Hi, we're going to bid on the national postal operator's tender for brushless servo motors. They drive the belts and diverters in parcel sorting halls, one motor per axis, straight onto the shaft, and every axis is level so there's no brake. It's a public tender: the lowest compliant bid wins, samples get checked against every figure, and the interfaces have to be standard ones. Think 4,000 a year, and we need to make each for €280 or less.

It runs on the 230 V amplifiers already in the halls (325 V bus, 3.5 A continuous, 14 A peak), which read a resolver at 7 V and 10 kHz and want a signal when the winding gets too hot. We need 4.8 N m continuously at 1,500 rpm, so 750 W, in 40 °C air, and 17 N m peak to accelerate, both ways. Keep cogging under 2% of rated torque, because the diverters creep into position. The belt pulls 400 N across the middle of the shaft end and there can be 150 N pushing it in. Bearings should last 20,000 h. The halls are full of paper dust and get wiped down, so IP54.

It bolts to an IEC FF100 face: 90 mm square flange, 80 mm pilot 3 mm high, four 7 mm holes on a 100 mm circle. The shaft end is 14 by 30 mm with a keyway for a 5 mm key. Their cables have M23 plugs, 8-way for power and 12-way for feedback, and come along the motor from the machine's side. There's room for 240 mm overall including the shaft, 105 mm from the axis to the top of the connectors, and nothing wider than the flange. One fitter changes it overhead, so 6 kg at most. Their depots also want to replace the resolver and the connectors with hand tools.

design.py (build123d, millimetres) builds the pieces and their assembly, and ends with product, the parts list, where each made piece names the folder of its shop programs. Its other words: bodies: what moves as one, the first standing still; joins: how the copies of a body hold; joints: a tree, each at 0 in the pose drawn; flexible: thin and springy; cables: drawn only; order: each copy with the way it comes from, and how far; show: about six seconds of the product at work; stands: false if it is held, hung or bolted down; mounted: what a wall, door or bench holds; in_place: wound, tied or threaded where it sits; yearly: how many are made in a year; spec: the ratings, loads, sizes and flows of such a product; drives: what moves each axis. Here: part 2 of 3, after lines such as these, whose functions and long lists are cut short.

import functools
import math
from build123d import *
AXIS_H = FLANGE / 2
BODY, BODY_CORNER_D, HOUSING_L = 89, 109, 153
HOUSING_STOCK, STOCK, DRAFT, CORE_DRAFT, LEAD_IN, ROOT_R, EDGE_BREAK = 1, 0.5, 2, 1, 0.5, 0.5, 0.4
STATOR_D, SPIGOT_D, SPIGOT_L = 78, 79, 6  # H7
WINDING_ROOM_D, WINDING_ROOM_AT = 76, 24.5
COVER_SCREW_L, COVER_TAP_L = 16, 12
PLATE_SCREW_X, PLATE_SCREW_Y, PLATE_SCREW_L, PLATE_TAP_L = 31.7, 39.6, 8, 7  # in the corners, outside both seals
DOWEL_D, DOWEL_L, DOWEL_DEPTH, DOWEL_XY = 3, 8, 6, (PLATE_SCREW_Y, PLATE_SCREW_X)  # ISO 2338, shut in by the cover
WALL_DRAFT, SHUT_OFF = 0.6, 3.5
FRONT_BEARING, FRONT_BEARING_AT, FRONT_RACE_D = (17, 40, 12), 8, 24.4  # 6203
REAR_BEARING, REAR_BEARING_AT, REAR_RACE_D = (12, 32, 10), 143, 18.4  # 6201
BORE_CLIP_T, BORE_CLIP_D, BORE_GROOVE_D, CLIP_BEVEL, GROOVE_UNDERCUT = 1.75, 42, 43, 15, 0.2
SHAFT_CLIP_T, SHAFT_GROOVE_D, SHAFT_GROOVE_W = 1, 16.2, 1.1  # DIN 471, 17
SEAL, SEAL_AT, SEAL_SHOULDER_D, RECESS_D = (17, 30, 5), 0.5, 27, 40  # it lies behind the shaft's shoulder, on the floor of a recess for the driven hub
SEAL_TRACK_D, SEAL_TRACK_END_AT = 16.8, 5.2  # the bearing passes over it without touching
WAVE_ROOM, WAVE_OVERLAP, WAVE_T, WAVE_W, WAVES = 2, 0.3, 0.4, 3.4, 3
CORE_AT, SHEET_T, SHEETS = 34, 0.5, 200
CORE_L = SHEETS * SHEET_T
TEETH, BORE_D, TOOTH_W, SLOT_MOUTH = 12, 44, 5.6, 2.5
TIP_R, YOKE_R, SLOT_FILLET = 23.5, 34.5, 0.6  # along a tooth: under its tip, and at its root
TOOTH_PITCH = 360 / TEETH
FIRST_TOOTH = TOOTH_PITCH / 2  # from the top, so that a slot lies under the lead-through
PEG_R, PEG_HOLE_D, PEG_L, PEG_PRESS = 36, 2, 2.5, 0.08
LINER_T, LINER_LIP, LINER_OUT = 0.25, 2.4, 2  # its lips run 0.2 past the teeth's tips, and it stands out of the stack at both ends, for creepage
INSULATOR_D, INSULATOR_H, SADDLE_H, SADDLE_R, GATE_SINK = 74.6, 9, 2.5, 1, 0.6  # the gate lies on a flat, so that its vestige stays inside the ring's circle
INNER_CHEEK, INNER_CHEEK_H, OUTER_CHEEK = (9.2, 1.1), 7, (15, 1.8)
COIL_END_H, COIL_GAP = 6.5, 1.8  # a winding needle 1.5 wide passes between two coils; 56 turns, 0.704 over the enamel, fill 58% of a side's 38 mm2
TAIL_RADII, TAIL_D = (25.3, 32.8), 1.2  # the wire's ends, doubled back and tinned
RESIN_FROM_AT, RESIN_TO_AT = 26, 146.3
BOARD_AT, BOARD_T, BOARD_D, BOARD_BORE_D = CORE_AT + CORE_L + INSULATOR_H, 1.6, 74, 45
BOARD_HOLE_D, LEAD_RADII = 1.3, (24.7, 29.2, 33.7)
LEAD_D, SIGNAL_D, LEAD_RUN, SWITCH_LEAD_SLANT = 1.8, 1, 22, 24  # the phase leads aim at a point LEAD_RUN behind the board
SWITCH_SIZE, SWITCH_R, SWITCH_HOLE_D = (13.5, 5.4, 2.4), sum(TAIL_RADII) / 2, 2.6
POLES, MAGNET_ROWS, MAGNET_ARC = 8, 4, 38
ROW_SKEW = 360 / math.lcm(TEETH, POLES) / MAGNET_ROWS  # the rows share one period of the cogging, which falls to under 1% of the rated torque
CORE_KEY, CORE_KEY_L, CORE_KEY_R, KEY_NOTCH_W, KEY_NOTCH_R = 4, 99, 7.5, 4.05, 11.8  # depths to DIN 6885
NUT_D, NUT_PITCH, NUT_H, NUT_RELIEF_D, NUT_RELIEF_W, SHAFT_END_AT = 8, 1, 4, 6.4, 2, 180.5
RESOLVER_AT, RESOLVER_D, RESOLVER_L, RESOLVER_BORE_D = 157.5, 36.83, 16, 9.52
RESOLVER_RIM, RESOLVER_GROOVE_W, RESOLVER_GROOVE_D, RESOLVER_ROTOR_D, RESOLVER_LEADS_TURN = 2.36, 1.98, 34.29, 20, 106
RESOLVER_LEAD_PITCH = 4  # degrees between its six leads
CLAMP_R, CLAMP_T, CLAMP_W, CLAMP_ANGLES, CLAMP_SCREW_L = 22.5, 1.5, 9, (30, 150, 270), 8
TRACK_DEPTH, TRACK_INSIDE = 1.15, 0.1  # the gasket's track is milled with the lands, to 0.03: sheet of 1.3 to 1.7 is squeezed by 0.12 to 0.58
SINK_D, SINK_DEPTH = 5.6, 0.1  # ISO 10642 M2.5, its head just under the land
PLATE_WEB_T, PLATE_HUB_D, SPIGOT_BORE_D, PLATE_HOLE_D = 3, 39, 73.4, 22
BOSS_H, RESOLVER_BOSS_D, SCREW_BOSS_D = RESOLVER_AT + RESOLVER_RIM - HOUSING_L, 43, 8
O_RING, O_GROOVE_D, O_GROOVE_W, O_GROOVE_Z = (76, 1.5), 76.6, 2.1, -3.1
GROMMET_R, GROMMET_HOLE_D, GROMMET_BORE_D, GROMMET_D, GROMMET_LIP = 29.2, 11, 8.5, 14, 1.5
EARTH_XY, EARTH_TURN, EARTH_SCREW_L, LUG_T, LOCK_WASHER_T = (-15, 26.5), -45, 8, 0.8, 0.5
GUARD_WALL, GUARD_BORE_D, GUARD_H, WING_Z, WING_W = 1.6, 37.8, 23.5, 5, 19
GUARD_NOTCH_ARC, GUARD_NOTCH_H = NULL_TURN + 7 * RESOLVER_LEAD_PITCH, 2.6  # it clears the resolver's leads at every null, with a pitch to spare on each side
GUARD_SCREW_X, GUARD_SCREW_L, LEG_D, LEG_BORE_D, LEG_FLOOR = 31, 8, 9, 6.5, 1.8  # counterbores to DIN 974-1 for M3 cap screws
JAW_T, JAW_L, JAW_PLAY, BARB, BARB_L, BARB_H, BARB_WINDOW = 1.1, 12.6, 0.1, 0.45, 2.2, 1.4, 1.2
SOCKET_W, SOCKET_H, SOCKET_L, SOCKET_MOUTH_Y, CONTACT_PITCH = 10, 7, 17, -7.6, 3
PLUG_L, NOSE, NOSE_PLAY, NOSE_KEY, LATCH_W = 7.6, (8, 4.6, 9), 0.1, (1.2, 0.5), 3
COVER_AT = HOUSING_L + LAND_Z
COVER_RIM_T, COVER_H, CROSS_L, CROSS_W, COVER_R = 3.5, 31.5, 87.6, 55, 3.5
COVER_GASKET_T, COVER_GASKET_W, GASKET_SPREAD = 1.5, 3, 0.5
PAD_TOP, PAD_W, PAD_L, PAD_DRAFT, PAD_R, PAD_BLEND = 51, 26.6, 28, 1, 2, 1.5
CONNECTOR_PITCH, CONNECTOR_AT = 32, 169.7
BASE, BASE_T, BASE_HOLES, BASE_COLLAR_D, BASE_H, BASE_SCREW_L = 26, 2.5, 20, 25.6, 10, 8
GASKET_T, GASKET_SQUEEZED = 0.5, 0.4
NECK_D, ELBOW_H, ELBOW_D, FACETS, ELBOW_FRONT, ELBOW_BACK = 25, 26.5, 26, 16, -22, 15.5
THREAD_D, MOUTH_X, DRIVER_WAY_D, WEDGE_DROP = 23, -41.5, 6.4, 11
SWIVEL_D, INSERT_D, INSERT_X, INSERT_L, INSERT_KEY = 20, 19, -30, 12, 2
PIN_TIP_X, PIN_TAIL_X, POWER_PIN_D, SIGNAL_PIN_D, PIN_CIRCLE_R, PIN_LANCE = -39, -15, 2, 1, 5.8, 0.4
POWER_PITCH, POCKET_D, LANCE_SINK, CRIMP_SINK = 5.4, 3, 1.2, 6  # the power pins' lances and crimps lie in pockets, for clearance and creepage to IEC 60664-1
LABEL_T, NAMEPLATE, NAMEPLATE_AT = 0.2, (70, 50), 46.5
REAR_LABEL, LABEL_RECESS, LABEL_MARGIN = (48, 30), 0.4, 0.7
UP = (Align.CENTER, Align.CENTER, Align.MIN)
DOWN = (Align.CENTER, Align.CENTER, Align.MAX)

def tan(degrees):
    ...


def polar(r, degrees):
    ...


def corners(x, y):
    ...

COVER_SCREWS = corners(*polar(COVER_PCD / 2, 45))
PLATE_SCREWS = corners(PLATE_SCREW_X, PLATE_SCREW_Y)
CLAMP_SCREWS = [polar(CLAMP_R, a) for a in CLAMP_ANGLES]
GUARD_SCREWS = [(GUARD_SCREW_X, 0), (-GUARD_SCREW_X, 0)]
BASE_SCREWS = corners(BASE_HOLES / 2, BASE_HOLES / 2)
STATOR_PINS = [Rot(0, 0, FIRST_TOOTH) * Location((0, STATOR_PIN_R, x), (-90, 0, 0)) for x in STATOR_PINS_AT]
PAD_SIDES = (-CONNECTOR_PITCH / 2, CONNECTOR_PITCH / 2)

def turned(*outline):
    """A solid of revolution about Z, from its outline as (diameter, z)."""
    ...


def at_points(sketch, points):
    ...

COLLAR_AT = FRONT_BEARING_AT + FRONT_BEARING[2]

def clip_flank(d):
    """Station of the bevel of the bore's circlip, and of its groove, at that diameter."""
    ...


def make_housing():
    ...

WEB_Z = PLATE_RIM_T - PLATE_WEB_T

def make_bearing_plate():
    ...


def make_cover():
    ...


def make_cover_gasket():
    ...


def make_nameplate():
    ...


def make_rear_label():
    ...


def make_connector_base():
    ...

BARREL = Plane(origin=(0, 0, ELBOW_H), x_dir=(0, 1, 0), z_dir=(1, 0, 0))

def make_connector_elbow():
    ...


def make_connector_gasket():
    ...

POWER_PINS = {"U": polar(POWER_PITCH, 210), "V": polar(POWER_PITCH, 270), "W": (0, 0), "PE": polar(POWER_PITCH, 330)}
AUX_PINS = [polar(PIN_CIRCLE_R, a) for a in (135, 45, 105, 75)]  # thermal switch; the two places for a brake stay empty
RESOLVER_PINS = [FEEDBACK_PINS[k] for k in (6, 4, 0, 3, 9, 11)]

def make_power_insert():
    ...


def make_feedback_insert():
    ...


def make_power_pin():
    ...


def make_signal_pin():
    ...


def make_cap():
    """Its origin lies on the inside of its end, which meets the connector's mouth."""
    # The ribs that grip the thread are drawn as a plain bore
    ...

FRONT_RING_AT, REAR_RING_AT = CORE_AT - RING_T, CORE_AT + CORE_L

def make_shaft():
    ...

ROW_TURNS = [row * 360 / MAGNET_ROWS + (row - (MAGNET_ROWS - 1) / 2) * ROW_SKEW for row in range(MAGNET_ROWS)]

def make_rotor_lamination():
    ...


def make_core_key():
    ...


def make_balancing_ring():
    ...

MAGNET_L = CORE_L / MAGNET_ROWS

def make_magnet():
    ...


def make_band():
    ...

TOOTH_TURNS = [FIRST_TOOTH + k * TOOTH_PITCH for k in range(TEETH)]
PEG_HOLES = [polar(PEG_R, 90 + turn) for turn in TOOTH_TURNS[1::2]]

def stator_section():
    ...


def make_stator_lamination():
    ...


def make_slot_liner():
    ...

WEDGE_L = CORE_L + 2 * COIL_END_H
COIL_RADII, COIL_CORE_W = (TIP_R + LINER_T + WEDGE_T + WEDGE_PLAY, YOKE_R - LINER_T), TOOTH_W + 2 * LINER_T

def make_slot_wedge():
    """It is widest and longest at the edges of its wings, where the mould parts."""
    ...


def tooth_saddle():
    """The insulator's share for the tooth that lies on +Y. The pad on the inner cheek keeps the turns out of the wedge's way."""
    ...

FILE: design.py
def make_tooth_insulator():
    """One ring for all the teeth of a stack's end, the first of them on +Y; its pegs are pressed into the sheets."""
    saddle, peg_d = tooth_saddle(), PEG_HOLE_D + PEG_PRESS
    peg = turned((0, 0), (peg_d, 0), (peg_d, LEAD_IN - PEG_L), (peg_d - LEAD_IN, -PEG_L), (0, -PEG_L))
    with BuildPart() as insulator:
        with BuildSketch():
            Circle(INSULATOR_D / 2)
            RegularPolygon(YOKE_R, TEETH, major_radius=False, rotation=TOOTH_PITCH / 2, mode=Mode.SUBTRACT)
            with Locations((0, INSULATOR_D / 2)):
                Rectangle(INSULATOR_D, 2 * GATE_SINK, mode=Mode.SUBTRACT)
        extrude(amount=SADDLE_H)
        with PolarLocations(0, TEETH):
            add(saddle)
        with BuildSketch(Plane.XY.offset(SADDLE_H)):
            with PolarLocations(YOKE_R, TEETH):
                Rectangle(*reversed(OUTER_CHEEK), align=(Align.MIN, Align.CENTER))
        extrude(amount=INSULATOR_H - SADDLE_H, taper=0.7)
        with PolarLocations(PEG_R, len(PEG_HOLES), 90 + TOOTH_PITCH):
            add(peg)
    return insulator.part


def make_coil():
    """56 turns round the tooth that lies on +Y, with both ends stood up for the board."""
    # The turns are drawn as their envelope
    with BuildPart() as coil:
        for r in COIL_RADII:
            half = r * tan(TOOTH_PITCH / 2) - COIL_GAP / 2
            with BuildSketch(Plane.ZX.offset(r)):
                with Locations((CORE_L / 2, 0)):
                    RectangleRounded(CORE_L + 2 * COIL_END_H, 2 * half, 0.65 * half)
        loft(ruled=True)
        with BuildSketch(Plane.ZX):
            with Locations((CORE_L / 2, 0)):
                RectangleRounded(CORE_L + 2 * SADDLE_H, COIL_CORE_W, SADDLE_R)
        extrude(amount=YOKE_R, mode=Mode.SUBTRACT)
        chamfer(coil.faces().sort_by(Axis.Y)[-1].inner_wires()[0].edges(), 0.25)
        with Locations(*[(0, r, CORE_L + COIL_END_H - 1) for r in TAIL_RADII]):
            Cylinder(TAIL_D / 2, INSULATOR_H - COIL_END_H + BOARD_T + 2, align=UP)
    return coil.part


TAILS = [[polar(r, 90 + turn) for r in TAIL_RADII] for turn in TOOTH_TURNS]
SWITCH_XY = polar(SWITCH_R, 90 + TOOTH_TURNS[-1])
SWITCH_PLACE = Rot(0, 0, TOOTH_TURNS[-1]) * Pos(0, SWITCH_R, CORE_AT + CORE_L + COIL_END_H)


def make_connection_board():
    with BuildPart() as board:
        with BuildSketch():
            Circle(BOARD_D / 2)
            Circle(BOARD_BORE_D / 2, mode=Mode.SUBTRACT)
            with Locations(*[p for pair in TAILS for p in pair], *[(0, r) for r in LEAD_RADII]):
                Circle(BOARD_HOLE_D / 2, mode=Mode.SUBTRACT)
            with Locations(SWITCH_XY):
                Circle(SWITCH_HOLE_D / 2, mode=Mode.SUBTRACT)
        extrude(amount=BOARD_T)
    return board.part


def make_thermal_switch():
    # Its leads leave one end and are folded back over it; they are drawn from its back
    with BuildPart() as switch:
        with BuildSketch():
            RectangleRounded(*SWITCH_SIZE[:2], 1.5)
        extrude(amount=SWITCH_SIZE[2])
    return switch.part


def wound_tooth():
    """The room that the coil and the cheeks of the tooth on +Y take in the resin."""
    with BuildPart() as tooth:
        with BuildSketch(Plane.XY.offset(-COIL_END_H)):
            Polygon(*[(way * (r * tan(TOOTH_PITCH / 2) - COIL_GAP / 2), r) for way, r in ((-1, TIP_R), (1, TIP_R), (1, YOKE_R), (-1, YOKE_R))], align=None)
        extrude(amount=WEDGE_L)
        inner = (INNER_CHEEK[0], INNER_CHEEK[1] + COIL_RADII[0] - TIP_R)
        for size, r, height in ((inner, TIP_R - INNER_CHEEK[1], INNER_CHEEK_H), (OUTER_CHEEK, YOKE_R, INSULATOR_H)):
            with Locations((0, r, CORE_L / 2)):
                Box(*size, CORE_L + 2 * height, align=(Align.CENTER, Align.MIN, Align.CENTER))
        with Locations(*[(0, r, CORE_L) for r in TAIL_RADII]):
            Cylinder(TAIL_D / 2, INSULATOR_H + BOARD_T + 1, align=UP)
    return tooth.part


def make_potting():
    """Epoxy that fills the slots and buries the coil ends and the board."""
    # The resin between the turns, in the corners round the coil ends and on the insulators' flats is left out
    room = turned((BORE_D, RESIN_FROM_AT), (WINDING_ROOM_D, RESIN_FROM_AT), (WINDING_ROOM_D, CORE_AT), (STATOR_D, CORE_AT), (STATOR_D, RESIN_TO_AT - 1),
                  (STATOR_D - 2, RESIN_TO_AT), (BORE_D, RESIN_TO_AT))
    section, tooth, liner, wedge = stator_section(), wound_tooth(), make_slot_liner(), make_slot_wedge()
    board, switch = ring(BOARD_BORE_D, BOARD_D, BOARD_T), make_thermal_switch()
    with BuildPart() as resin:
        add(room)
        extrude(Pos(0, 0, CORE_AT) * section, CORE_L, mode=Mode.SUBTRACT)
        with BuildSketch(Plane.XY.offset(CORE_AT - SADDLE_H)):
            Circle(INSULATOR_D / 2)
            RegularPolygon(YOKE_R, TEETH, major_radius=False, mode=Mode.SUBTRACT)
        extrude(amount=CORE_L + 2 * SADDLE_H, mode=Mode.SUBTRACT)
        with PolarLocations(0, TEETH, FIRST_TOOTH):
            add(Pos(0, 0, CORE_AT) * tooth, mode=Mode.SUBTRACT)
        with PolarLocations(0, TEETH):
            add([Pos(0, 0, CORE_AT - LINER_OUT) * liner, Pos(0, 0, CORE_AT - COIL_END_H) * wedge], mode=Mode.SUBTRACT)
        add([Pos(0, 0, BOARD_AT) * board, SWITCH_PLACE * switch], mode=Mode.SUBTRACT)
        with Locations(*STATOR_PINS):
            Cylinder(DOWEL_D / 2, DOWEL_L, align=UP, mode=Mode.SUBTRACT)
        with Locations(*[Plane((0, r, BOARD_AT + BOARD_T), z_dir=(0, GROMMET_R - r, LEAD_RUN)) for r in LEAD_RADII]):  # the leads are cast in
            Cylinder(LEAD_D / 2 + 0.1, 3 * BOARD_T, mode=Mode.SUBTRACT)
        with Locations(Location((*SWITCH_XY, BOARD_AT + BOARD_T / 2), (0, -SWITCH_LEAD_SLANT, 0))):
            Cylinder(SWITCH_HOLE_D / 2 + 0.1, 8, mode=Mode.SUBTRACT)
    return resin.part


# ---------------------------------------------------------------- resolver

def make_resolver_stator():
    a, b = RESOLVER_RIM, RESOLVER_RIM + RESOLVER_GROOVE_W
    bore, d, groove = RESOLVER_ROTOR_D + 0.6, RESOLVER_D, RESOLVER_GROOVE_D
    half = [(bore, 0), (d - 0.4, 0), (d, 0.2), (d, a), (groove, a), (groove, b), (d, b)]
    return turned(*half, *[(size, RESOLVER_L - z) for size, z in reversed(half)])


def make_resolver_rotor():
    hub, bore = RESOLVER_ROTOR_D - 4, RESOLVER_BORE_D
    half = [(bore, 0), (hub, 0), (hub, 1.5), (RESOLVER_ROTOR_D, 1.5), (RESOLVER_ROTOR_D, 6.5), (hub + 1, 6.5)]
    return turned(*half, *[(size, RESOLVER_L - z) for size, z in reversed(half)])


CLAMP_NOSE_R, CLAMP_CORNER_R = RESOLVER_GROOVE_D / 2 + 0.15, 0.8


def make_resolver_clamp():
    """Its origin is the screw's hole; the nose, toward -X, enters the resolver's groove."""
    with BuildPart() as clamp:
        with BuildSketch() as outline:
            Circle(CLAMP_W / 2)
            Rectangle(CLAMP_R - CLAMP_NOSE_R, CLAMP_W, align=(Align.MAX, Align.CENTER))
            fillet(outline.vertices().group_by(Axis.X)[0], CLAMP_CORNER_R)
            Circle(3.4 / 2, mode=Mode.SUBTRACT)
        extrude(amount=CLAMP_T)
    return clamp.part


# ---------------------------------------------------------------- lead guard and inner connectors

CRADLE_Z, JAW_X = WING_Z + GUARD_WALL, SOCKET_W / 2 + JAW_PLAY
BARB_Z = CRADLE_Z + SOCKET_H + JAW_PLAY
BARB_YS = ((BARB_L - JAW_L) / 2, (JAW_L - BARB_L) / 2)


def guard_room():
    """The inside of the cup, with the notch for the resolver's leads on top, between the wings."""
    with BuildPart() as room:
        with BuildSketch(Plane.XY.offset(WING_Z)):
            Circle(GUARD_BORE_D / 2)
        extrude(amount=GUARD_H - GUARD_WALL - WING_Z, taper=1)
        fillet(room.edges().sort_by(Axis.Z)[-1], 1)
        with BuildSketch(Plane.XY.offset(WING_Z)):
            Circle(GUARD_BORE_D / 2 + 2 * GUARD_WALL)
            Polygon((0, 0), *[polar(GUARD_BORE_D, 90 + way * GUARD_NOTCH_ARC / 2) for way in (-1, 0, 1)], align=None, mode=Mode.INTERSECT)
        extrude(amount=GUARD_NOTCH_H, taper=5)
    return room.part


def barb_blades(back_draft):
    with BuildPart() as blade:
        for z in (WING_Z, CRADLE_Z, BARB_Z):
            back, lean = [(BARB_Z - max(z, CRADLE_Z)) * tan(angle) + max(CRADLE_Z - z, 0) * tan(WALL_DRAFT) for angle in (back_draft, SHUT_OFF)]
            with BuildSketch(Plane.XY.offset(z)):
                with Locations((JAW_X + JAW_PLAY + back, 0)):
                    Rectangle(BARB_WINDOW + back + lean, BARB_L + 2 * lean, align=(Align.MAX, Align.CENTER))
        loft(ruled=True)
    with BuildPart() as blades:
        with Locations(*[(x, y) for x, _ in GUARD_SCREWS for y in BARB_YS]):
            with PolarLocations(0, 2):
                add(blade.part)
    return blades.part


def barb_windows():
    """The core reaches through the cradles' floors to form the undersides of the barbs. Past the jaws' ends, the backs of its blades shut on steel."""
    on_steel, on_jaws = barb_blades(SHUT_OFF), barb_blades(WALL_DRAFT)
    with BuildPart() as windows:
        add(on_steel)
        Box(BODY, JAW_L, GUARD_H, align=UP, mode=Mode.SUBTRACT)
        add(on_jaws)
    return windows.part


def cradle_jaw():
    """The springy wall on the +X side of a socket, with two ribs whose tops stay as barbs."""
    top = BARB_Z + BARB_H
    with BuildPart() as jaw:
        with BuildSketch(Plane.XZ) as section:
            root, toe = (JAW_X + JAW_T + 0.1, CRADLE_Z), JAW_X + JAW_T + 0.1 + ROOT_R
            Polygon((JAW_X, WING_Z), (toe, WING_Z), (toe, CRADLE_Z), root, (JAW_X + JAW_T - 0.1, top), (JAW_X + 0.1, top), (JAW_X, CRADLE_Z), align=None)
            fillet(at_points(section, [root]), ROOT_R)
        extrude(amount=JAW_L / 2, both=True)
        with BuildSketch(*[Plane.XZ.offset(y) for y in BARB_YS]):
            Polygon((JAW_X - BARB, CRADLE_Z), (JAW_X + JAW_T / 2, CRADLE_Z), (JAW_X + JAW_T / 2, top), (JAW_X + 0.2, top), (JAW_X - BARB, BARB_Z + 0.3), align=None)
        extrude(amount=BARB_L / 2, both=True)
    return jaw.part


def make_lead_guard():
    room, windows, jaw = guard_room(), barb_windows(), cradle_jaw()
    with BuildPart() as guard:
        with BuildSketch(Plane.XY.offset(WING_Z)):
            Circle(GUARD_BORE_D / 2 + GUARD_WALL)
        extrude(amount=GUARD_H - WING_Z, taper=1)
        fillet(guard.edges().sort_by(Axis.Z)[-1], 1 + GUARD_WALL)
        with BuildSketch(Plane.XY.offset(WING_Z)):
            RectangleRounded(2 * (GUARD_SCREW_X + JAW_X + JAW_T + 0.7), WING_W, 2)
        extrude(amount=GUARD_WALL, taper=DRAFT)
        fillet(guard.edges(Select.NEW).group_by(Axis.Z)[-1], ROOT_R)
        with Locations(*GUARD_SCREWS):
            Cone(LEG_D / 2 - WING_Z * tan(1), LEG_D / 2, WING_Z, align=UP)
        fillet([e for e in guard.edges().filter_by(GeomType.CIRCLE) if abs(e.radius - LEG_D / 2) < 0.01], ROOT_R)
        with Locations(*GUARD_SCREWS):
            with PolarLocations(0, 2):
                add(jaw)
            with Locations((0, 0, LEG_FLOOR)):
                Cone(LEG_BORE_D / 2, LEG_BORE_D / 2 + (CRADLE_Z - LEG_FLOOR) * tan(1), CRADLE_Z - LEG_FLOOR, align=UP, mode=Mode.SUBTRACT)
            Cylinder(3.4 / 2, LEG_FLOOR, align=UP, mode=Mode.SUBTRACT)
        add([room, windows], mode=Mode.SUBTRACT)
    return guard.part


CONTACTS = [(CONTACT_PITCH * column, SOCKET_H / 2 + CONTACT_PITCH * row) for row in (-0.5, 0.5) for column in (-1, 0, 1)]
MOUTH = Plane(origin=(0, SOCKET_MOUTH_Y, SOCKET_H / 2), x_dir=(1, 0, 0), z_dir=(0, 1, 0))


def nose(key_x, play=0.0):
    """The plug's nose, with the key that lets it into its own socket only."""
    with BuildPart() as part:
        with BuildSketch(MOUTH):
            Rectangle(NOSE[0] + 2 * play, NOSE[1] + 2 * play)
            with Locations((key_x, NOSE[1] / 2)):
                Rectangle(NOSE_KEY[0] + 2 * play, 2 * (NOSE_KEY[1] + play))
        extrude(amount=NOSE[2] + play)
        if not play:
            chamfer(part.faces().sort_by(Axis.Y)[-1].edges(), 0.2)
    return part.part


def inner_socket(key_x):
    """Four lugs bear on the ends of the cradle's jaws and take the push and the pull of the plug."""
    # The crimp contacts of sockets and plugs are not drawn
    hollow = nose(key_x, NOSE_PLAY)
    with BuildPart() as socket:
        with Locations((0, SOCKET_MOUTH_Y)):
            Box(SOCKET_W, SOCKET_L, SOCKET_H, align=(Align.CENTER, Align.MIN, Align.MIN))
        with Locations(*corners(SOCKET_W / 2, JAW_L / 2 + JAW_PLAY + 0.5)):
            Box(2 * JAW_T, 1, SOCKET_H, align=UP)
        with BuildSketch(Plane.YZ):  # the catch
            with Locations((SOCKET_MOUTH_Y, SOCKET_H)):
                Polygon((1, 0), (3, 0), (3, 0.7), (2.5, 0.7), align=None)
        extrude(amount=LATCH_W / 2, both=True)
        add(hollow, mode=Mode.SUBTRACT)
    return socket.part


def inner_plug(key_x):
    tip = nose(key_x)
    with BuildPart() as plug:
        with Locations((0, SOCKET_MOUTH_Y)):
            Box(SOCKET_W, PLUG_L, SOCKET_H, align=(Align.CENTER, Align.MAX, Align.MIN))
        add(tip)
        with BuildSketch(Plane.YZ):  # the latch
            with Locations((SOCKET_MOUTH_Y, SOCKET_H)):
                Polygon((-5, 0), (-4, 0), (-4, 0.9), (3.1, 0.9), (3.1, 0.2), (3.7, 0.2), (5, 1.2), (5, 1.8), (-7, 1.8), (-7, 0.9), (-5, 0.9), align=None)
        extrude(amount=LATCH_W / 2, both=True)
    return plug.part


def make_power_socket():
    return inner_socket(CONTACT_PITCH)


def make_power_plug():
    return inner_plug(CONTACT_PITCH)


def make_feedback_socket():
    return inner_socket(-CONTACT_PITCH)


def make_feedback_plug():
    return inner_plug(-CONTACT_PITCH)


# ---------------------------------------------------------------- standard parts

def cap_screw(d, length, head_d, key):
    """ISO 4762."""
    with BuildPart() as screw:
        Cylinder(d / 2, length, align=DOWN)
        chamfer(screw.edges().sort_by(Axis.Z)[0], 0.12 * d)
        Cylinder(head_d / 2, d, align=UP)
        chamfer(screw.edges().sort_by(Axis.Z)[-1], 0.09 * d)
        with BuildSketch(Plane.XY.offset(d)):
            RegularPolygon(key / 2, 6, major_radius=False)
        extrude(amount=-0.55 * d, mode=Mode.SUBTRACT)
    return screw.part


def pan_screw(d, length, head_d, head_h):
    """ISO 7045."""
    with BuildPart() as screw:
        Cylinder(d / 2, length, align=DOWN)
        chamfer(screw.edges().sort_by(Axis.Z)[0], 0.12 * d)
        Cylinder(head_d / 2, head_h, align=UP)
        fillet(screw.edges().sort_by(Axis.Z)[-1], 0.5 * head_h)
        with BuildSketch(Plane.XY.offset(head_h)):
            Rectangle(d, 0.25 * d)
            Rectangle(0.25 * d, d)
        extrude(amount=-0.6 * head_h, mode=Mode.SUBTRACT)
    return screw.part


def sunk_screw(d, length, head_d, key):
    """ISO 10642."""
    blank = turned((0, 0), (head_d, 0), (d, (d - head_d) / 2), (d, 0.1 * d - length), (0.8 * d, -length), (0, -length))
    with BuildPart() as screw:
        add(blank)
        with BuildSketch():
            RegularPolygon(key / 2, 6, major_radius=False)
        extrude(amount=-0.4 * d, mode=Mode.SUBTRACT)
    return screw.part


def ring(bore, outside, width, edge=0.0):
    with BuildPart() as part:
        Cylinder(outside / 2, width, align=UP)
        Hole(bore / 2)
        if edge:
            chamfer(part.edges().filter_by(GeomType.CIRCLE), edge)
    return part.part


def ball_circle(bearing):
    """Radius of the balls' path, and of a ball."""
    return (bearing[0] + bearing[1]) / 4, (bearing[1] - bearing[0]) * 0.14


def inner_ring(bearing, race_d):
    path, ball = ball_circle(bearing)
    blank = ring(bearing[0], race_d, bearing[2], 0.3)
    with BuildPart() as race:
        add(blank)
        with Locations((0, 0, bearing[2] / 2)):
            Torus(path, ball + 0.02, mode=Mode.SUBTRACT)
    return race.part


def outer_ring(bearing, race_d):
    """With both seals."""
    # The balls and their cage are drawn as one ring
    _, d, width = bearing
    path, ball = ball_circle(bearing)
    land = 2 * path + 1.3 * ball
    half = [(land, 1.2), (race_d + 0.2, 1.2), (race_d + 0.2, 0.3), (land + 1, 0.3), (land + 1, 0), (d - 1, 0), (d, 0.5)]
    blank = turned(*half, *[(size, width - z) for size, z in reversed(half)])
    with BuildPart() as race:
        add(blank)
        with Locations((0, 0, width / 2)):
            Torus(path, ball)
    return race.part


def circlip(groove_d, width, lug, thick):
    """As it sits in its groove; width and lug are negative for a ring in a bore."""
    r = groove_d / 2
    with BuildPart() as clip:
        with BuildSketch():
            seat, back = Circle(r, mode=Mode.PRIVATE), Pos(0, -abs(width) / 5 * math.copysign(1, width)) * Circle(r + 0.8 * width, mode=Mode.PRIVATE)
            add(back - seat if width > 0 else seat - back)
            with Locations(*[polar(r + 0.55 * lug, 90 + way * 16) for way in (1, -1)]):
                Circle(0.42 * abs(lug))
                Circle(0.19 * abs(lug), mode=Mode.SUBTRACT)
            Polygon((0, 0), polar(2 * r, 83), polar(2 * r, 97), align=None, mode=Mode.SUBTRACT)
        extrude(amount=thick)
    return clip.part


def make_bore_circlip():
    blank = circlip(BORE_CLIP_D, -3.9, -5.8, BORE_CLIP_T)
    bevel = turned((FRONT_BEARING[1], BORE_CLIP_T), (BORE_GROOVE_D, clip_flank(BORE_GROOVE_D) - COLLAR_AT), (BORE_GROOVE_D, BORE_CLIP_T))
    with BuildPart() as clip:
        add(blank)
        add(bevel, mode=Mode.SUBTRACT)
    return clip.part


def make_wave_spring():
    # Gap type, 3.8 high when free; drawn only WAVE_OVERLAP higher than its room
    r, height, steps = (REAR_BEARING[1] - WAVE_W) / 2 - 0.2, WAVE_ROOM + WAVE_OVERLAP - WAVE_T, 36
    with BuildPart() as spring:
        for k in range(steps + 1):
            angle = 4 + k * 352 / steps
            with BuildSketch(Plane.XZ.rotated((0, 0, angle))):
                with Locations((r, WAVE_ROOM / 2 + height / 2 * math.sin(math.radians(WAVES * angle)))):
                    Rectangle(WAVE_W, WAVE_T)
        loft()
    return spring.part


def make_shaft_seal():
    # Its steel case and garter spring are left out
    bore, d, width = SEAL
    return turned((bore + 2, 0), (d - 0.6, 0), (d, 0.3), (d, width - 0.6), (d - 0.6, width), (d - 3.2, width), (d - 3.2, 1.4), (bore + 4, 1.4), (bore + 3, 2.2),
                  (bore + 4, 3), (bore + 4, 4.4), (bore + 1.2, 4.4), (SEAL_TRACK_D - 0.2, 3.4), (bore + 2, 1.6))


def make_o_ring():
    with BuildPart() as o_ring:
        Torus(sum(O_RING) / 2, O_RING[1] / 2)
    return o_ring.part


def make_grommet():
    """Its origin lies on the plate's web."""
    half = [(GROMMET_BORE_D, -GROMMET_LIP + 0.4), (GROMMET_BORE_D + 0.8, -GROMMET_LIP), (GROMMET_D - 1.5, -GROMMET_LIP), (GROMMET_D, -0.6), (GROMMET_D, 0), (GROMMET_HOLE_D, 0)]
    return turned(*half, *[(d, PLATE_WEB_T - z) for d, z in reversed(half)])


LUG_L, LUG_BARREL_D = 13, 3.4


def make_earth_lug():
    """DIN 46234 4-1; its barrel points along +Y."""
    with BuildPart() as lug:
        with BuildSketch():
            Circle(4)
            Rectangle(LUG_BARREL_D, LUG_L - 3, align=(Align.CENTER, Align.MIN))
            Circle(4.3 / 2, mode=Mode.SUBTRACT)
        extrude(amount=LUG_T)
        with BuildSketch(Plane.ZX.offset(LUG_L)):
            with Locations((LUG_BARREL_D / 2 + 0.1, 0)):
                Circle(LUG_BARREL_D / 2 - 0.1)
        extrude(amount=-5)
    return lug.part


def make_resolver_nut():
    """ISO 4035, M8 x 1."""
    blank = turned((NUT_D, 0), (13, 0), (15.2, 0.8), (15.2, NUT_H - 0.8), (13, NUT_H), (NUT_D, NUT_H))
    with BuildPart() as nut:
        with BuildSketch():
            RegularPolygon(13 / 2, 6, major_radius=False)
        extrude(amount=NUT_H)
        add(blank, mode=Mode.INTERSECT)
    return nut.part


def make_dowel():
    with BuildPart() as dowel:
        Cylinder(DOWEL_D / 2, DOWEL_L, align=UP)
        chamfer(dowel.edges().filter_by(GeomType.CIRCLE), 0.3)
    return dowel.part


# ---------------------------------------------------------------- places

def station(x, turn=0.0):
    """On the motor's axis, x behind the flange face."""
    return Pos(x, 0, AXIS_H) * Plane.YZ.location * Rot(0, 0, turn)


def on_pad(side, lift=GASKET_SQUEEZED):
    return Pos(CONNECTOR_AT, side, AXIS_H + PAD_TOP + lift)


def in_barrel(side, x):
    return on_pad(side) * BARREL.offset(x).location


FEEDBACK_SIDE, POWER_SIDE = PAD_SIDES
WASHER_T, NUT_WASHER_T = 0.8, 1.6
BOSS_AT = HOUSING_L + BOSS_H
MAGNETS = [(CORE_AT + row * MAGNET_L + 0.1, pole * 360 / POLES + (row - (MAGNET_ROWS - 1) / 2) * ROW_SKEW) for row in range(MAGNET_ROWS) for pole in range(POLES)]
SHEET_STATIONS = [CORE_AT + k * SHEET_T for k in range(SHEETS)]
POWER_CRADLE, FEEDBACK_CRADLE = [station(BOSS_AT + CRADLE_Z) * Pos(*p) for p in GUARD_SCREWS]

if __name__ == "__main__":
    stator_sheet, rotor_sheet, liner, insulator, coil = make_stator_lamination(), make_rotor_lamination(), make_slot_liner(), make_tooth_insulator(), make_coil()
    wedge, magnet, balancing_ring, clamp, dowel = make_slot_wedge(), make_magnet(), make_balancing_ring(), make_resolver_clamp(), make_dowel()
    base, elbow, connector_gasket, cap = make_connector_base(), make_connector_elbow(), make_connector_gasket(), make_cap()
    power_pin, signal_pin, washer = make_power_pin(), make_signal_pin(), ring(4.3, 9, WASHER_T)
    cover_screw, plate_screw, clamp_screw = cap_screw(4, COVER_SCREW_L, 7, 3), sunk_screw(2.5, PLATE_SCREW_L, SINK_D, 1.5), cap_screw(3, CLAMP_SCREW_L, 5.5, 2.5)
    connector_screw, guard_screw = pan_screw(2.5, BASE_SCREW_L, 5, 2.1), cap_screw(3, GUARD_SCREW_L, 5.5, 2.5)
    assembly = Compound(children=[
        station(0) * make_housing(),  # Housing-1
        *[station(x) * stator_sheet for x in SHEET_STATIONS],  # Stator lamination
        *[station(CORE_AT - LINER_OUT, turn - FIRST_TOOTH) * liner for turn in TOOTH_TURNS],  # Slot liner
        station(CORE_AT, FIRST_TOOTH) * Rot(0, 180, 0) * insulator,  # Tooth insulator-1
        station(CORE_AT + CORE_L, FIRST_TOOTH) * insulator,  # Tooth insulator-2
        *[station(CORE_AT, turn) * coil for turn in TOOTH_TURNS],  # Coil
        *[station(CORE_AT - COIL_END_H, turn - FIRST_TOOTH) * wedge for turn in TOOTH_TURNS],  # Slot wedge
        station(0) * SWITCH_PLACE * make_thermal_switch(),  # Thermal switch-1
        station(BOARD_AT) * make_connection_board(),  # Connection board-1
        *[station(0) * place * dowel for place in STATOR_PINS],  # Stator pin
        station(0) * make_potting(),  # Potting-1
        station(0) * make_shaft(),  # Shaft-1
        *[station(x) * balancing_ring for x in (FRONT_RING_AT, REAR_RING_AT)],  # Balancing ring
        station(CORE_AT + CORE_L / 2) * Pos(0, CORE_KEY_R) * make_core_key(),  # Core key-1
        *[station(x, ROW_TURNS[k * MAGNET_ROWS // SHEETS]) * rotor_sheet for k, x in enumerate(SHEET_STATIONS)],  # Rotor lamination
        *[station(x, turn) * magnet for x, turn in MAGNETS],  # Magnet
        station(CORE_AT) * make_band(),  # Band-1
        station(FRONT_BEARING_AT) * inner_ring(FRONT_BEARING, FRONT_RACE_D),  # Front bearing inner ring-1
        station(FRONT_BEARING_AT) * outer_ring(FRONT_BEARING, FRONT_RACE_D),  # Front bearing outer ring-1
        station(COLLAR_AT) * make_bore_circlip(),  # Bore circlip-1
        station(FRONT_BEARING_AT - SHAFT_CLIP_T) * circlip(SHAFT_GROOVE_D, 2.3, 3.8, SHAFT_CLIP_T),  # Shaft circlip-1
        station(SEAL_AT) * make_shaft_seal(),  # Shaft seal-1
        station(REAR_BEARING_AT) * inner_ring(REAR_BEARING, REAR_RACE_D),  # Rear bearing inner ring-1
        station(REAR_BEARING_AT) * outer_ring(REAR_BEARING, REAR_RACE_D),  # Rear bearing outer ring-1
        station(REAR_BEARING_AT + REAR_BEARING[2]) * make_wave_spring(),  # Wave spring-1
        station(HOUSING_L) * make_bearing_plate(),  # Bearing plate-1
        station(HOUSING_L + O_GROOVE_Z) * make_o_ring(),  # Plate O-ring-1
        station(HOUSING_L + WEB_Z) * Pos(0, GROMMET_R) * make_grommet(),  # Grommet-1
        station(HOUSING_L - DOWEL_DEPTH) * Pos(*DOWEL_XY) * dowel,  # Dowel-1
        *[station(COVER_AT - SINK_DEPTH) * Pos(*p) * plate_screw for p in PLATE_SCREWS],  # Plate screw
        station(RESOLVER_AT) * make_resolver_rotor(),  # Resolver rotor-1
        station(RESOLVER_AT) * make_resolver_stator(),  # Resolver stator-1
        station(RESOLVER_AT + RESOLVER_L) * ring(8.4, 16, NUT_WASHER_T),  # Resolver washer-1
        station(RESOLVER_AT + RESOLVER_L + NUT_WASHER_T) * make_resolver_nut(),  # Resolver nut-1
        *[station(BOSS_AT, turn) * Pos(CLAMP_R, 0) * clamp for turn in CLAMP_ANGLES],  # Resolver clamp
        *[station(BOSS_AT + CLAMP_T) * Pos(*p) * clamp_screw for p in CLAMP_SCREWS],  # Clamp screw
        station(BOSS_AT) * Pos(*EARTH_XY) * Rot(0, 0, EARTH_TURN) * make_earth_lug(),  # Earth lug-1
        station(BOSS_AT + LUG_T) * Pos(*EARTH_XY) * ring(4.3, 8, LOCK_WASHER_T),  # Earth lock washer-1
        station(BOSS_AT + LUG_T + LOCK_WASHER_T) * Pos(*EARTH_XY) * cap_screw(4, EARTH_SCREW_L, 7, 3),  # Earth screw-1
        station(BOSS_AT) * make_lead_guard(),  # Lead guard-1
        *[station(BOSS_AT + LEG_FLOOR) * Pos(*p) * guard_screw for p in GUARD_SCREWS],  # Guard screw
        POWER_CRADLE * make_power_socket(),  # Power socket-1
        POWER_CRADLE * make_power_plug(),  # Power plug-1
        FEEDBACK_CRADLE * make_feedback_socket(),  # Feedback socket-1
        FEEDBACK_CRADLE * make_feedback_plug(),  # Feedback plug-1
        station(COVER_AT - (COVER_GASKET_T + TRACK_DEPTH) / 2) * make_cover_gasket(),  # Cover gasket-1

        station(COVER_AT) * make_cover(),  # Cover-1
        *[station(COVER_AT + COVER_RIM_T) * Pos(*p) * washer for p in COVER_SCREWS],  # Cover washer
        *[station(COVER_AT + COVER_RIM_T + WASHER_T) * Pos(*p) * cover_screw for p in COVER_SCREWS],  # Cover screw
        *[on_pad(side, (GASKET_SQUEEZED - GASKET_T) / 2) * connector_gasket for side in PAD_SIDES],  # Connector gasket
        *[on_pad(side) * base for side in PAD_SIDES],  # Connector base
        *[on_pad(side) * Pos(*p, BASE_T) * connector_screw for side in PAD_SIDES for p in BASE_SCREWS],  # Connector screw
        *[on_pad(side) * elbow for side in PAD_SIDES],  # Connector elbow
        in_barrel(FEEDBACK_SIDE, INSERT_X) * make_feedback_insert(),  # Feedback insert-1
        *[in_barrel(FEEDBACK_SIDE, INSERT_X) * Pos(*p) * signal_pin for p in RESOLVER_PINS],  # Signal pin
        in_barrel(POWER_SIDE, INSERT_X) * make_power_insert(),  # Power insert-1
        *[in_barrel(POWER_SIDE, INSERT_X) * Pos(*p) * signal_pin for p in AUX_PINS[:2]],  # Signal pin
        *[in_barrel(POWER_SIDE, INSERT_X) * Pos(*p) * power_pin for p in POWER_PINS.values()],  # Power pin
        *[in_barrel(side, MOUTH_X) * cap for side in PAD_SIDES],  # Shipping cap
        Pos(NAMEPLATE_AT, 0, AXIS_H + BODY / 2) * make_nameplate(),  # Nameplate-1
        station(COVER_AT + COVER_H - LABEL_RECESS) * make_rear_label(),  # Rear label-1
    ])


# ---------------------------------------------------------------- wiring

FORWARD, BACK, UPWARD, DOWNWARD = [-1, 0, 0], [1, 0, 0], [0, 0, 1], [0, 0, -1]
ELBOW_BEND = 11
# The motor's leads arch over the guard and end in the sockets; those of the cover hang down behind them and turn up into the plugs
SOCKET_BEND, TAIL_LANES_AT, TAIL_LANE_R, TAIL_SHIFT, TAIL_TURN = 16, (183.2, 181.3), 29, 4.6, 45


def spot(x, across, up, way):
    """A point of a lead, placed from the motor's axis."""
    return ["frame", [x, across, AXIS_H + up], way]


def to_pin(side, place, sink):
    """Up through the pad and the neck, round the elbow and into a pin's crimp."""
    across, up = side + place[0], PAD_TOP + GASKET_SQUEEZED + ELBOW_H + place[1]
    x = CONNECTOR_AT + place[1]
    return [spot(x, across, CROSS_L / 2, UPWARD), spot(x, across, up - place[1] - ELBOW_BEND, UPWARD),
            spot(CONNECTOR_AT - ELBOW_BEND, across, up, FORWARD), spot(CONNECTOR_AT + PIN_TAIL_X - sink, across, up, FORWARD)]


def through_grommet(across, up, way, out=BACK):
    """It comes in along way, and leaves along out."""
    length = PLATE_WEB_T + 2 * GROMMET_LIP
    front = HOUSING_L + WEB_Z - GROMMET_LIP
    return [spot(front, across, GROMMET_R + up, way), spot(front + length, across + way[1] * length / 2, GROMMET_R + up + way[2] * length / 2, out)]


def on_lane(x, r, angle, way):
    return spot(x, *polar(r, angle), [0, *polar(1, angle + 90 * way)])


def lead(d, colour, *points):
    return {"d": d, "finish": f"{colour} plastic", "through": list(points)}


def to_socket(side, contact):
    """Over to the side +1 or -1, and down into a contact of the socket there."""
    across, x, top = CONTACTS[contact][0], BOSS_AT + CRADLE_Z + CONTACTS[contact][1], SOCKET_MOUTH_Y + SOCKET_L
    return [spot(x, side * (GUARD_SCREW_X - SOCKET_BEND), top + SOCKET_BEND + across, [0, side, -0.2]), spot(x, side * (GUARD_SCREW_X + across), top, DOWNWARD)]


def tail(d, colour, pad, contact, place, sink=0):
    """From a contact of a plug to a pin of the connector on that pad. It is long enough to plug in with the cover held 50 mm off."""
    side, (across, height), lane = math.copysign(1, pad), CONTACTS[contact], TAIL_LANES_AT[contact // 3]
    x, down, back = BOSS_AT + CRADLE_Z + height, GUARD_SCREW_X + across, GUARD_SCREW_X + across - TAIL_SHIFT
    end, bend = SOCKET_MOUTH_Y - PLUG_L, math.hypot(lane - x, TAIL_SHIFT) / 2
    return lead(d, colour, spot(x, side * down, end, DOWNWARD), spot((x + lane) / 2, side * (down + back) / 2, end - bend, [lane - x, -side * TAIL_SHIFT, 0]),
                spot(lane, side * back, end, UPWARD), spot(lane, side * back, 0, UPWARD), on_lane(lane, TAIL_LANE_R + across, 90 - side * (90 - TAIL_TURN), side), *to_pin(pad, place, sink))


def phase_lead(colour, r, contact):
    off = r - GROMMET_R
    way = [1, 0, -off / LEAD_RUN]
    return lead(LEAD_D, colour, spot(BOARD_AT + BOARD_T, 0, r, way), *through_grommet(0, 0.7 * off, way), *to_socket(1, contact))


def earth_lead(contact):
    along = polar(1, 90 + EARTH_TURN)
    across, up = [start + LUG_L * step for start, step in zip(EARTH_XY, along)]
    return lead(LEAD_D, "green", spot(BOSS_AT + LUG_BARREL_D / 2, across, up, [0, *along]), spot(BOSS_AT + 5, across + 8, up + 2, [0.7, 1, -0.25]), *to_socket(1, contact))


def switch_lead(up, contact):
    across, height, way = SWITCH_XY[0], SWITCH_XY[1] + up, [1, -tan(SWITCH_LEAD_SLANT), 0.1]
    return lead(SIGNAL_D, "yellow", spot(CORE_AT + CORE_L + COIL_END_H + SWITCH_SIZE[2], across + 0.6, height, way), spot(BOARD_AT + BOARD_T, across - 0.35, height + 0.1, way),
                *through_grommet(3.5, up - 0.3, way, [1, 0.3, 0]), *to_socket(1, contact))


def resolver_lead(colour, k, contact):
    angle = RESOLVER_LEADS_TURN + RESOLVER_LEAD_PITCH * (k - 2.5)
    return lead(SIGNAL_D, colour, spot(RESOLVER_AT + RESOLVER_L / 2, *polar(RESOLVER_D / 2, angle), [0, *polar(1, angle)]), *to_socket(-1, contact))


PHASES = {"U": ("brown", 3), "V": ("red", 4), "W": ("white", 1)}
EARTH_CONTACT, SWITCH_CONTACTS = 5, (0, 2)
RESOLVER_LEADS = {"pink": 5, "beige": 2, "red": 4, "black": 1, "yellow": 3, "blue": 0}

# Supply: a separate 230 V amplifier (bus 325 V), which also holds the mains fuse, the current limit and the stop circuit.
#   Phases U, V, W: 3.1 A rated, 12.2 A peak; 2 mm pins and 0.75 mm2 PTFE leads, through the power plug (13 A), to the connection board,
#     which links four coils a phase and forms the star.
#   Earth: 0.75 mm2 from its pin, through the power plug, to a lug with a screw of its own on the bearing plate, which lies on housing and cover with bare faces.
#   Thermal switch: normally closed, 24 V 10 mA from the amplifier's enable input, on two 1 mm pins of the power connector and through the power plug.
#   Resolver: R1, R2 take 7 V at 10 kHz; S1, S3 and S2, S4 return cosine and sine; six pins of the feedback connector, through the feedback plug.
CABLES = [
    *[phase_lead(colour, r, contact) for (colour, contact), r in zip(PHASES.values(), LEAD_RADII)],
    earth_lead(EARTH_CONTACT),
    *map(switch_lead, (-0.55, 0.55), SWITCH_CONTACTS),
    *[resolver_lead(colour, k, contact) for k, (colour, contact) in enumerate(RESOLVER_LEADS.items())],
    *[tail(LEAD_D, colour, POWER_SIDE, contact, POWER_PINS[phase], CRIMP_SINK) for phase, (colour, contact) in PHASES.items()],
    tail(LEAD_D, "green", POWER_SIDE, EARTH_CONTACT, POWER_PINS["PE"], CRIMP_SINK),
    *[tail(SIGNAL_D, "yellow", POWER_SIDE, contact, place) for contact, place in zip(SWITCH_CONTACTS, AUX_PINS)],
    *[tail(SIGNAL_D, colour, FEEDBACK_SIDE, contact, place) for (colour, contact), place in zip(RESOLVER_LEADS.items(), RESOLVER_PINS)],
]


# ---------------------------------------------------------------- product

def copies(name, count, first=1):
    return [f"{name}-{k}" for k in range(first, first + count)]


def put(names, way=None, travel=None):
    step = {"put": [names] if isinstance(names, str) else names}
    return step | {"from": way, "travel": travel} if way else step


def chain(names, join):
    return [[a, b, join] for a, b in zip(names, names[1:])]


STATOR_SHEETS, ROTOR_SHEETS = copies("Stator lamination", SHEETS), copies("Rotor lamination", SHEETS)
COILS, LINERS, WEDGES, MAGNET_COPIES = copies("Coil", TEETH), copies("Slot liner", TEETH), copies("Slot wedge", TEETH), copies("Magnet", len(MAGNETS))
INSULATORS, PIN_COPIES = copies("Tooth insulator", 2), copies("Stator pin", len(STATOR_PINS))
FEEDBACK_CONTACTS, POWER_CONTACTS = copies("Signal pin", 6), copies("Signal pin", 2, 7) + copies("Power pin", 4)
RECEPTACLE = "M23 x 1 angled flange receptacle, rotatable, 630 V 20 A, with keyed insert and crimp pins"
INNER_CONNECTOR = "6-way wire-to-wire connector, 3 mm pitch, latched, 600 V 13 A, 125 C, with crimp contacts, keying "
RESOLVER = "frameless brushless resolver, size 15, single speed, 7 V 10 kHz, ratio 0.5"

product = {
    "name": "Brushless servo motor MT308, 230 V, 1500 rpm, with resolver",
    "yearly": 4000,
    "pieces": {
        "Housing": {"folder": "housing", "material": "aluminium A356", "finish": "#2b2b2b paint"},
        "Bearing plate": {"folder": "bearing_plate", "material": "aluminium A380", "finish": "#2b2b2b paint"},
        "Cover": {"folder": "cover", "material": "aluminium A380", "finish": "#2d4391 paint"},
        "Shaft": {"folder": "shaft", "material": "steel C45", "finish": "steel"},
        "Stator lamination": {"folder": "stator_lamination", "material": "electrical steel M400-50A", "finish": "steel"},
        "Rotor lamination": {"folder": "rotor_lamination", "material": "electrical steel M400-50A", "finish": "steel"},
        "Balancing ring": {"folder": "balancing_ring", "material": "brass C360", "finish": "brass"},
        "Tooth insulator": {"folder": "tooth_insulator", "material": "PA6-GF30 V0", "finish": "#e6dfc8 plastic"},
        "Slot liner": {"folder": "slot_liner", "material": "PET", "finish": "white plastic", "flexible": True},
        "Slot wedge": {"folder": "slot_wedge", "material": "PPS-GF40", "finish": "#8a6a3c plastic"},
        "Lead guard": {"folder": "lead_guard", "material": "PA6-GF30 V0", "finish": "black plastic"},
        "Connection board": {"folder": "connection_board", "material": "FR4", "finish": "green plastic"},
        "Resolver clamp": {"folder": "resolver_clamp", "material": "steel C45", "finish": "blackened steel"},
        "Cover gasket": {"folder": "cover_gasket", "material": "rubber NBR", "finish": "black rubber"},
        "Nameplate": {"folder": "nameplate", "material": "PET", "finish": "#c4c8cc plastic"},
        "Rear label": {"folder": "rear_label", "material": "PET", "finish": "#b3a684 plastic"},
        "Coil": {"bought": "enamelled copper winding wire 0.63 mm, grade 2, class 200 (13 m, wound to 56 turns)", "material": "copper", "finish": "copper", "grams": 38},
        "Potting": {"bought": "epoxy potting resin, mineral filled, class H, 1 W/mK, V0 (90 ml, half of it between the turns)", "finish": "#3a3230 plastic", "grams": 140},
        "Stator pin": {"bought": f"ISO2338 {DOWEL_D}x{DOWEL_L}"},
        "Core key": {"bought": f"key steel DIN 6880 {CORE_KEY} x {CORE_KEY}, {CORE_KEY_L} long", "material": "steel C45", "finish": "steel", "grams": 12},
        "Thermal switch": {"bought": "bimetal thermal switch, insulated case 13.5 x 5.4 x 2.4, normally closed, 140 C, 250 V 2 A", "finish": "white plastic", "grams": 1},
        "Magnet": {"bought": f"NdFeB arc magnet N38SH, {MAGNET_ARC} degrees x 2.95 x 24.8, nickel plated, north and south outward by turns", "finish": "nickel", "grams": 7.2},
        "Band": {"bought": "glass fibre banding tape, epoxy prepreg, class H", "finish": "#c9bd8a plastic", "grams": 6},
        "Front bearing inner ring": {"bought": "BEARING 6203"},
        "Front bearing outer ring": {"bought": "BEARING 6203"},
        "Rear bearing inner ring": {"bought": "BEARING 6201"},
        "Rear bearing outer ring": {"bought": "BEARING 6201"},
        "Bore circlip": {"bought": "bevelled circlip for a 40 bore, 1.75 thick, bevel 15 degrees", "material": "spring steel", "finish": "blackened steel", "grams": 5, "flexible": True},
        "Shaft circlip": {"bought": "circlip DIN 471 17 x 1", "material": "spring steel", "finish": "blackened steel", "grams": 1, "flexible": True},
        "Wave spring": {"bought": "wave spring washer for a 32 mm bearing, 3.8 free, 89 N at 2 mm", "material": "spring steel", "finish": "steel", "grams": 0.9, "flexible": True},
        "Shaft seal": {"bought": "radial shaft seal, DIN 3760 form A, 17 x 30 x 5 FKM", "material": "rubber FKM", "finish": "black rubber", "grams": 4},
        "Plate O-ring": {"bought": "ORING 76x1.5"},
        "Grommet": {"bought": "silicone grommet 8.5 x 11 x 3", "material": "silicone", "finish": "black rubber", "grams": 0.5},
        "Dowel": {"bought": f"ISO2338 {DOWEL_D}x{DOWEL_L}"},
        "Plate screw": {"bought": f"ISO10642 M2.5x{PLATE_SCREW_L}"},
        "Resolver stator": {"bought": RESOLVER, "material": "stainless steel 304", "finish": "steel", "grams": 62},
        "Resolver rotor": {"bought": RESOLVER, "material": "stainless steel 304", "finish": "copper", "grams": 22},
        "Resolver washer": {"bought": "ISO7089 M8"},
        "Resolver nut": {"bought": f"ISO4035 M{NUT_D}x{NUT_PITCH}"},
        "Clamp screw": {"bought": f"ISO4762 M3x{CLAMP_SCREW_L}"},
        "Earth lug": {"bought": "ring terminal DIN 46234 4-1, tinned copper", "material": "copper", "finish": "tin", "grams": 0.8},
        "Earth lock washer": {"bought": "serrated lock washer DIN 6798 A 4.3", "material": "spring steel", "finish": "zinc steel", "grams": 0.15},
        "Earth screw": {"bought": f"ISO4762 M4x{EARTH_SCREW_L}"},
        "Guard screw": {"bought": f"ISO4762 M3x{GUARD_SCREW_L}"},
        "Power socket": {"bought": INNER_CONNECTOR + "A", "material": "PA6-GF30 V0", "finish": "white plastic", "grams": 2},
        "Power plug": {"bought": INNER_CONNECTOR + "A", "material": "PA6-GF30 V0", "finish": "white plastic", "grams": 1.8},
        "Feedback socket": {"bought": INNER_CONNECTOR + "B", "material": "PA6-GF30 V0", "finish": "grey plastic", "grams": 2},
        "Feedback plug": {"bought": INNER_CONNECTOR + "B", "material": "PA6-GF30 V0", "finish": "grey plastic", "grams": 1.8},
        "Cover washer": {"bought": "ISO7089 M4", "finish": "zinc steel"},
        "Cover screw": {"bought": f"ISO4762 M4x{COVER_SCREW_L}", "finish": "blackened steel"},
        "Connector gasket": {"bought": "flange gasket for M23 receptacles, 26 x 26 x 0.5, NBR", "material": "rubber NBR", "finish": "black rubber", "grams": 0.3},
        "Connector base": {"bought": RECEPTACLE, "material": "zinc", "finish": "nickel", "grams": 16},
        "Connector elbow": {"bought": RECEPTACLE, "material": "zinc", "finish": "zinc", "grams": 88},
        "Power insert": {"bought": RECEPTACLE, "material": "PA6-GF30 V0", "finish": "black plastic", "grams": 4},
        "Feedback insert": {"bought": RECEPTACLE, "material": "PA6-GF30 V0", "finish": "black plastic", "grams": 4},
        "Power pin": {"bought": RECEPTACLE, "material": "brass C360", "finish": "gold", "grams": 0.7},
        "Signal pin": {"bought": RECEPTACLE, "material": "brass C360", "finish": "gold", "grams": 0.2},
        "Connector screw": {"bought": f"ISO7045 M2.5x{BASE_SCREW_L}", "finish": "zinc steel"},
        "Shipping cap": {"bought": "push-on protective cap for M23, LDPE", "material": "LDPE", "finish": "#d8402f plastic", "grams": 2},
    },
    "bodies": {
        "frame": ["Housing-1"],
        "rotor": ["Shaft-1", "Core key-1", *copies("Balancing ring", 2), *ROTOR_SHEETS, *MAGNET_COPIES, "Band-1", "Front bearing inner ring-1", "Rear bearing inner ring-1",
                  "Shaft circlip-1", "Resolver rotor-1", "Resolver washer-1", "Resolver nut-1"],
    },
    "joins": [
        # Both stacks are bonded by the sheet's baking varnish
        *chain(STATOR_SHEETS, "glue"), *chain(ROTOR_SHEETS, "glue"),
        # The housing is shrunk on the stator at 150 C; its two pins clock the stack by the notch, and hold it when the fit is hot and slack
        *[[name, "Housing-1", "press"] for name in (*STATOR_SHEETS, *PIN_COPIES)],
        *[[name, "Shaft-1", "glue"] for name in (*ROTOR_SHEETS[SHEETS // 16::SHEETS // 8], "Core key-1")],
        [INSULATORS[0], STATOR_SHEETS[0], "press"], [INSULATORS[1], STATOR_SHEETS[-1], "press"],
        *[[name, other, "tie"] for other in INSULATORS for name in COILS],
        # The resin bonds the winding, and both ends of the stack, to 50 cm2 of the housing's bore
        *[["Potting-1", name, "glue"] for name in ("Housing-1", STATOR_SHEETS[0], STATOR_SHEETS[-1], *INSULATORS, *LINERS, *WEDGES, *COILS, "Connection board-1")],
        *[[name, "Connection board-1", "solder"] for name in COILS],
        ["Thermal switch-1", COILS[-1], "glue"],
        # The rings are shrunk on at 250 C, reamed H7 on a ground seat; the bearings' seats are k5
        *[[name, "Shaft-1", "press"] for name in (*copies("Balancing ring", 2), "Front bearing inner ring-1", "Rear bearing inner ring-1")],
        *[[name, ROTOR_SHEETS[(2 * (k // POLES) + 1) * SHEETS // (2 * MAGNET_ROWS)], "magnet"] for k, name in enumerate(MAGNET_COPIES)],
        *[["Band-1", name, "glue"] for name in MAGNET_COPIES],
        ["Bore circlip-1", "Housing-1", "snap"], ["Shaft circlip-1", "Shaft-1", "snap"], ["Shaft seal-1", "Housing-1", "press"], ["Dowel-1", "Housing-1", "press"],
        *[[f"{name} socket-1", other, "snap"] for name in ("Power", "Feedback") for other in ("Lead guard-1", f"{name} plug-1")],
        *[[f"Connector elbow-{k}", f"Connector base-{k}", "press"] for k in (1, 2)],
        # Inserts and pins snap in; the inserts' catches are not drawn
        ["Feedback insert-1", "Connector elbow-1", "snap"], ["Power insert-1", "Connector elbow-2", "snap"],
        *[[name, "Feedback insert-1", "snap"] for name in FEEDBACK_CONTACTS], *[[name, "Power insert-1", "snap"] for name in POWER_CONTACTS],
        *[[f"Shipping cap-{k}", f"Connector elbow-{k}", "press"] for k in (1, 2)],
        ["Nameplate-1", "Housing-1", "glue"], ["Rear label-1", "Cover-1", "glue"],
        # Torques, N m: cover 2.2, earth 1.8, plate and connectors 0.5, clamps and guard 0.4, resolver nut 4.
        # All threads but the earth screw's take medium locking compound, which has no join here
    ],
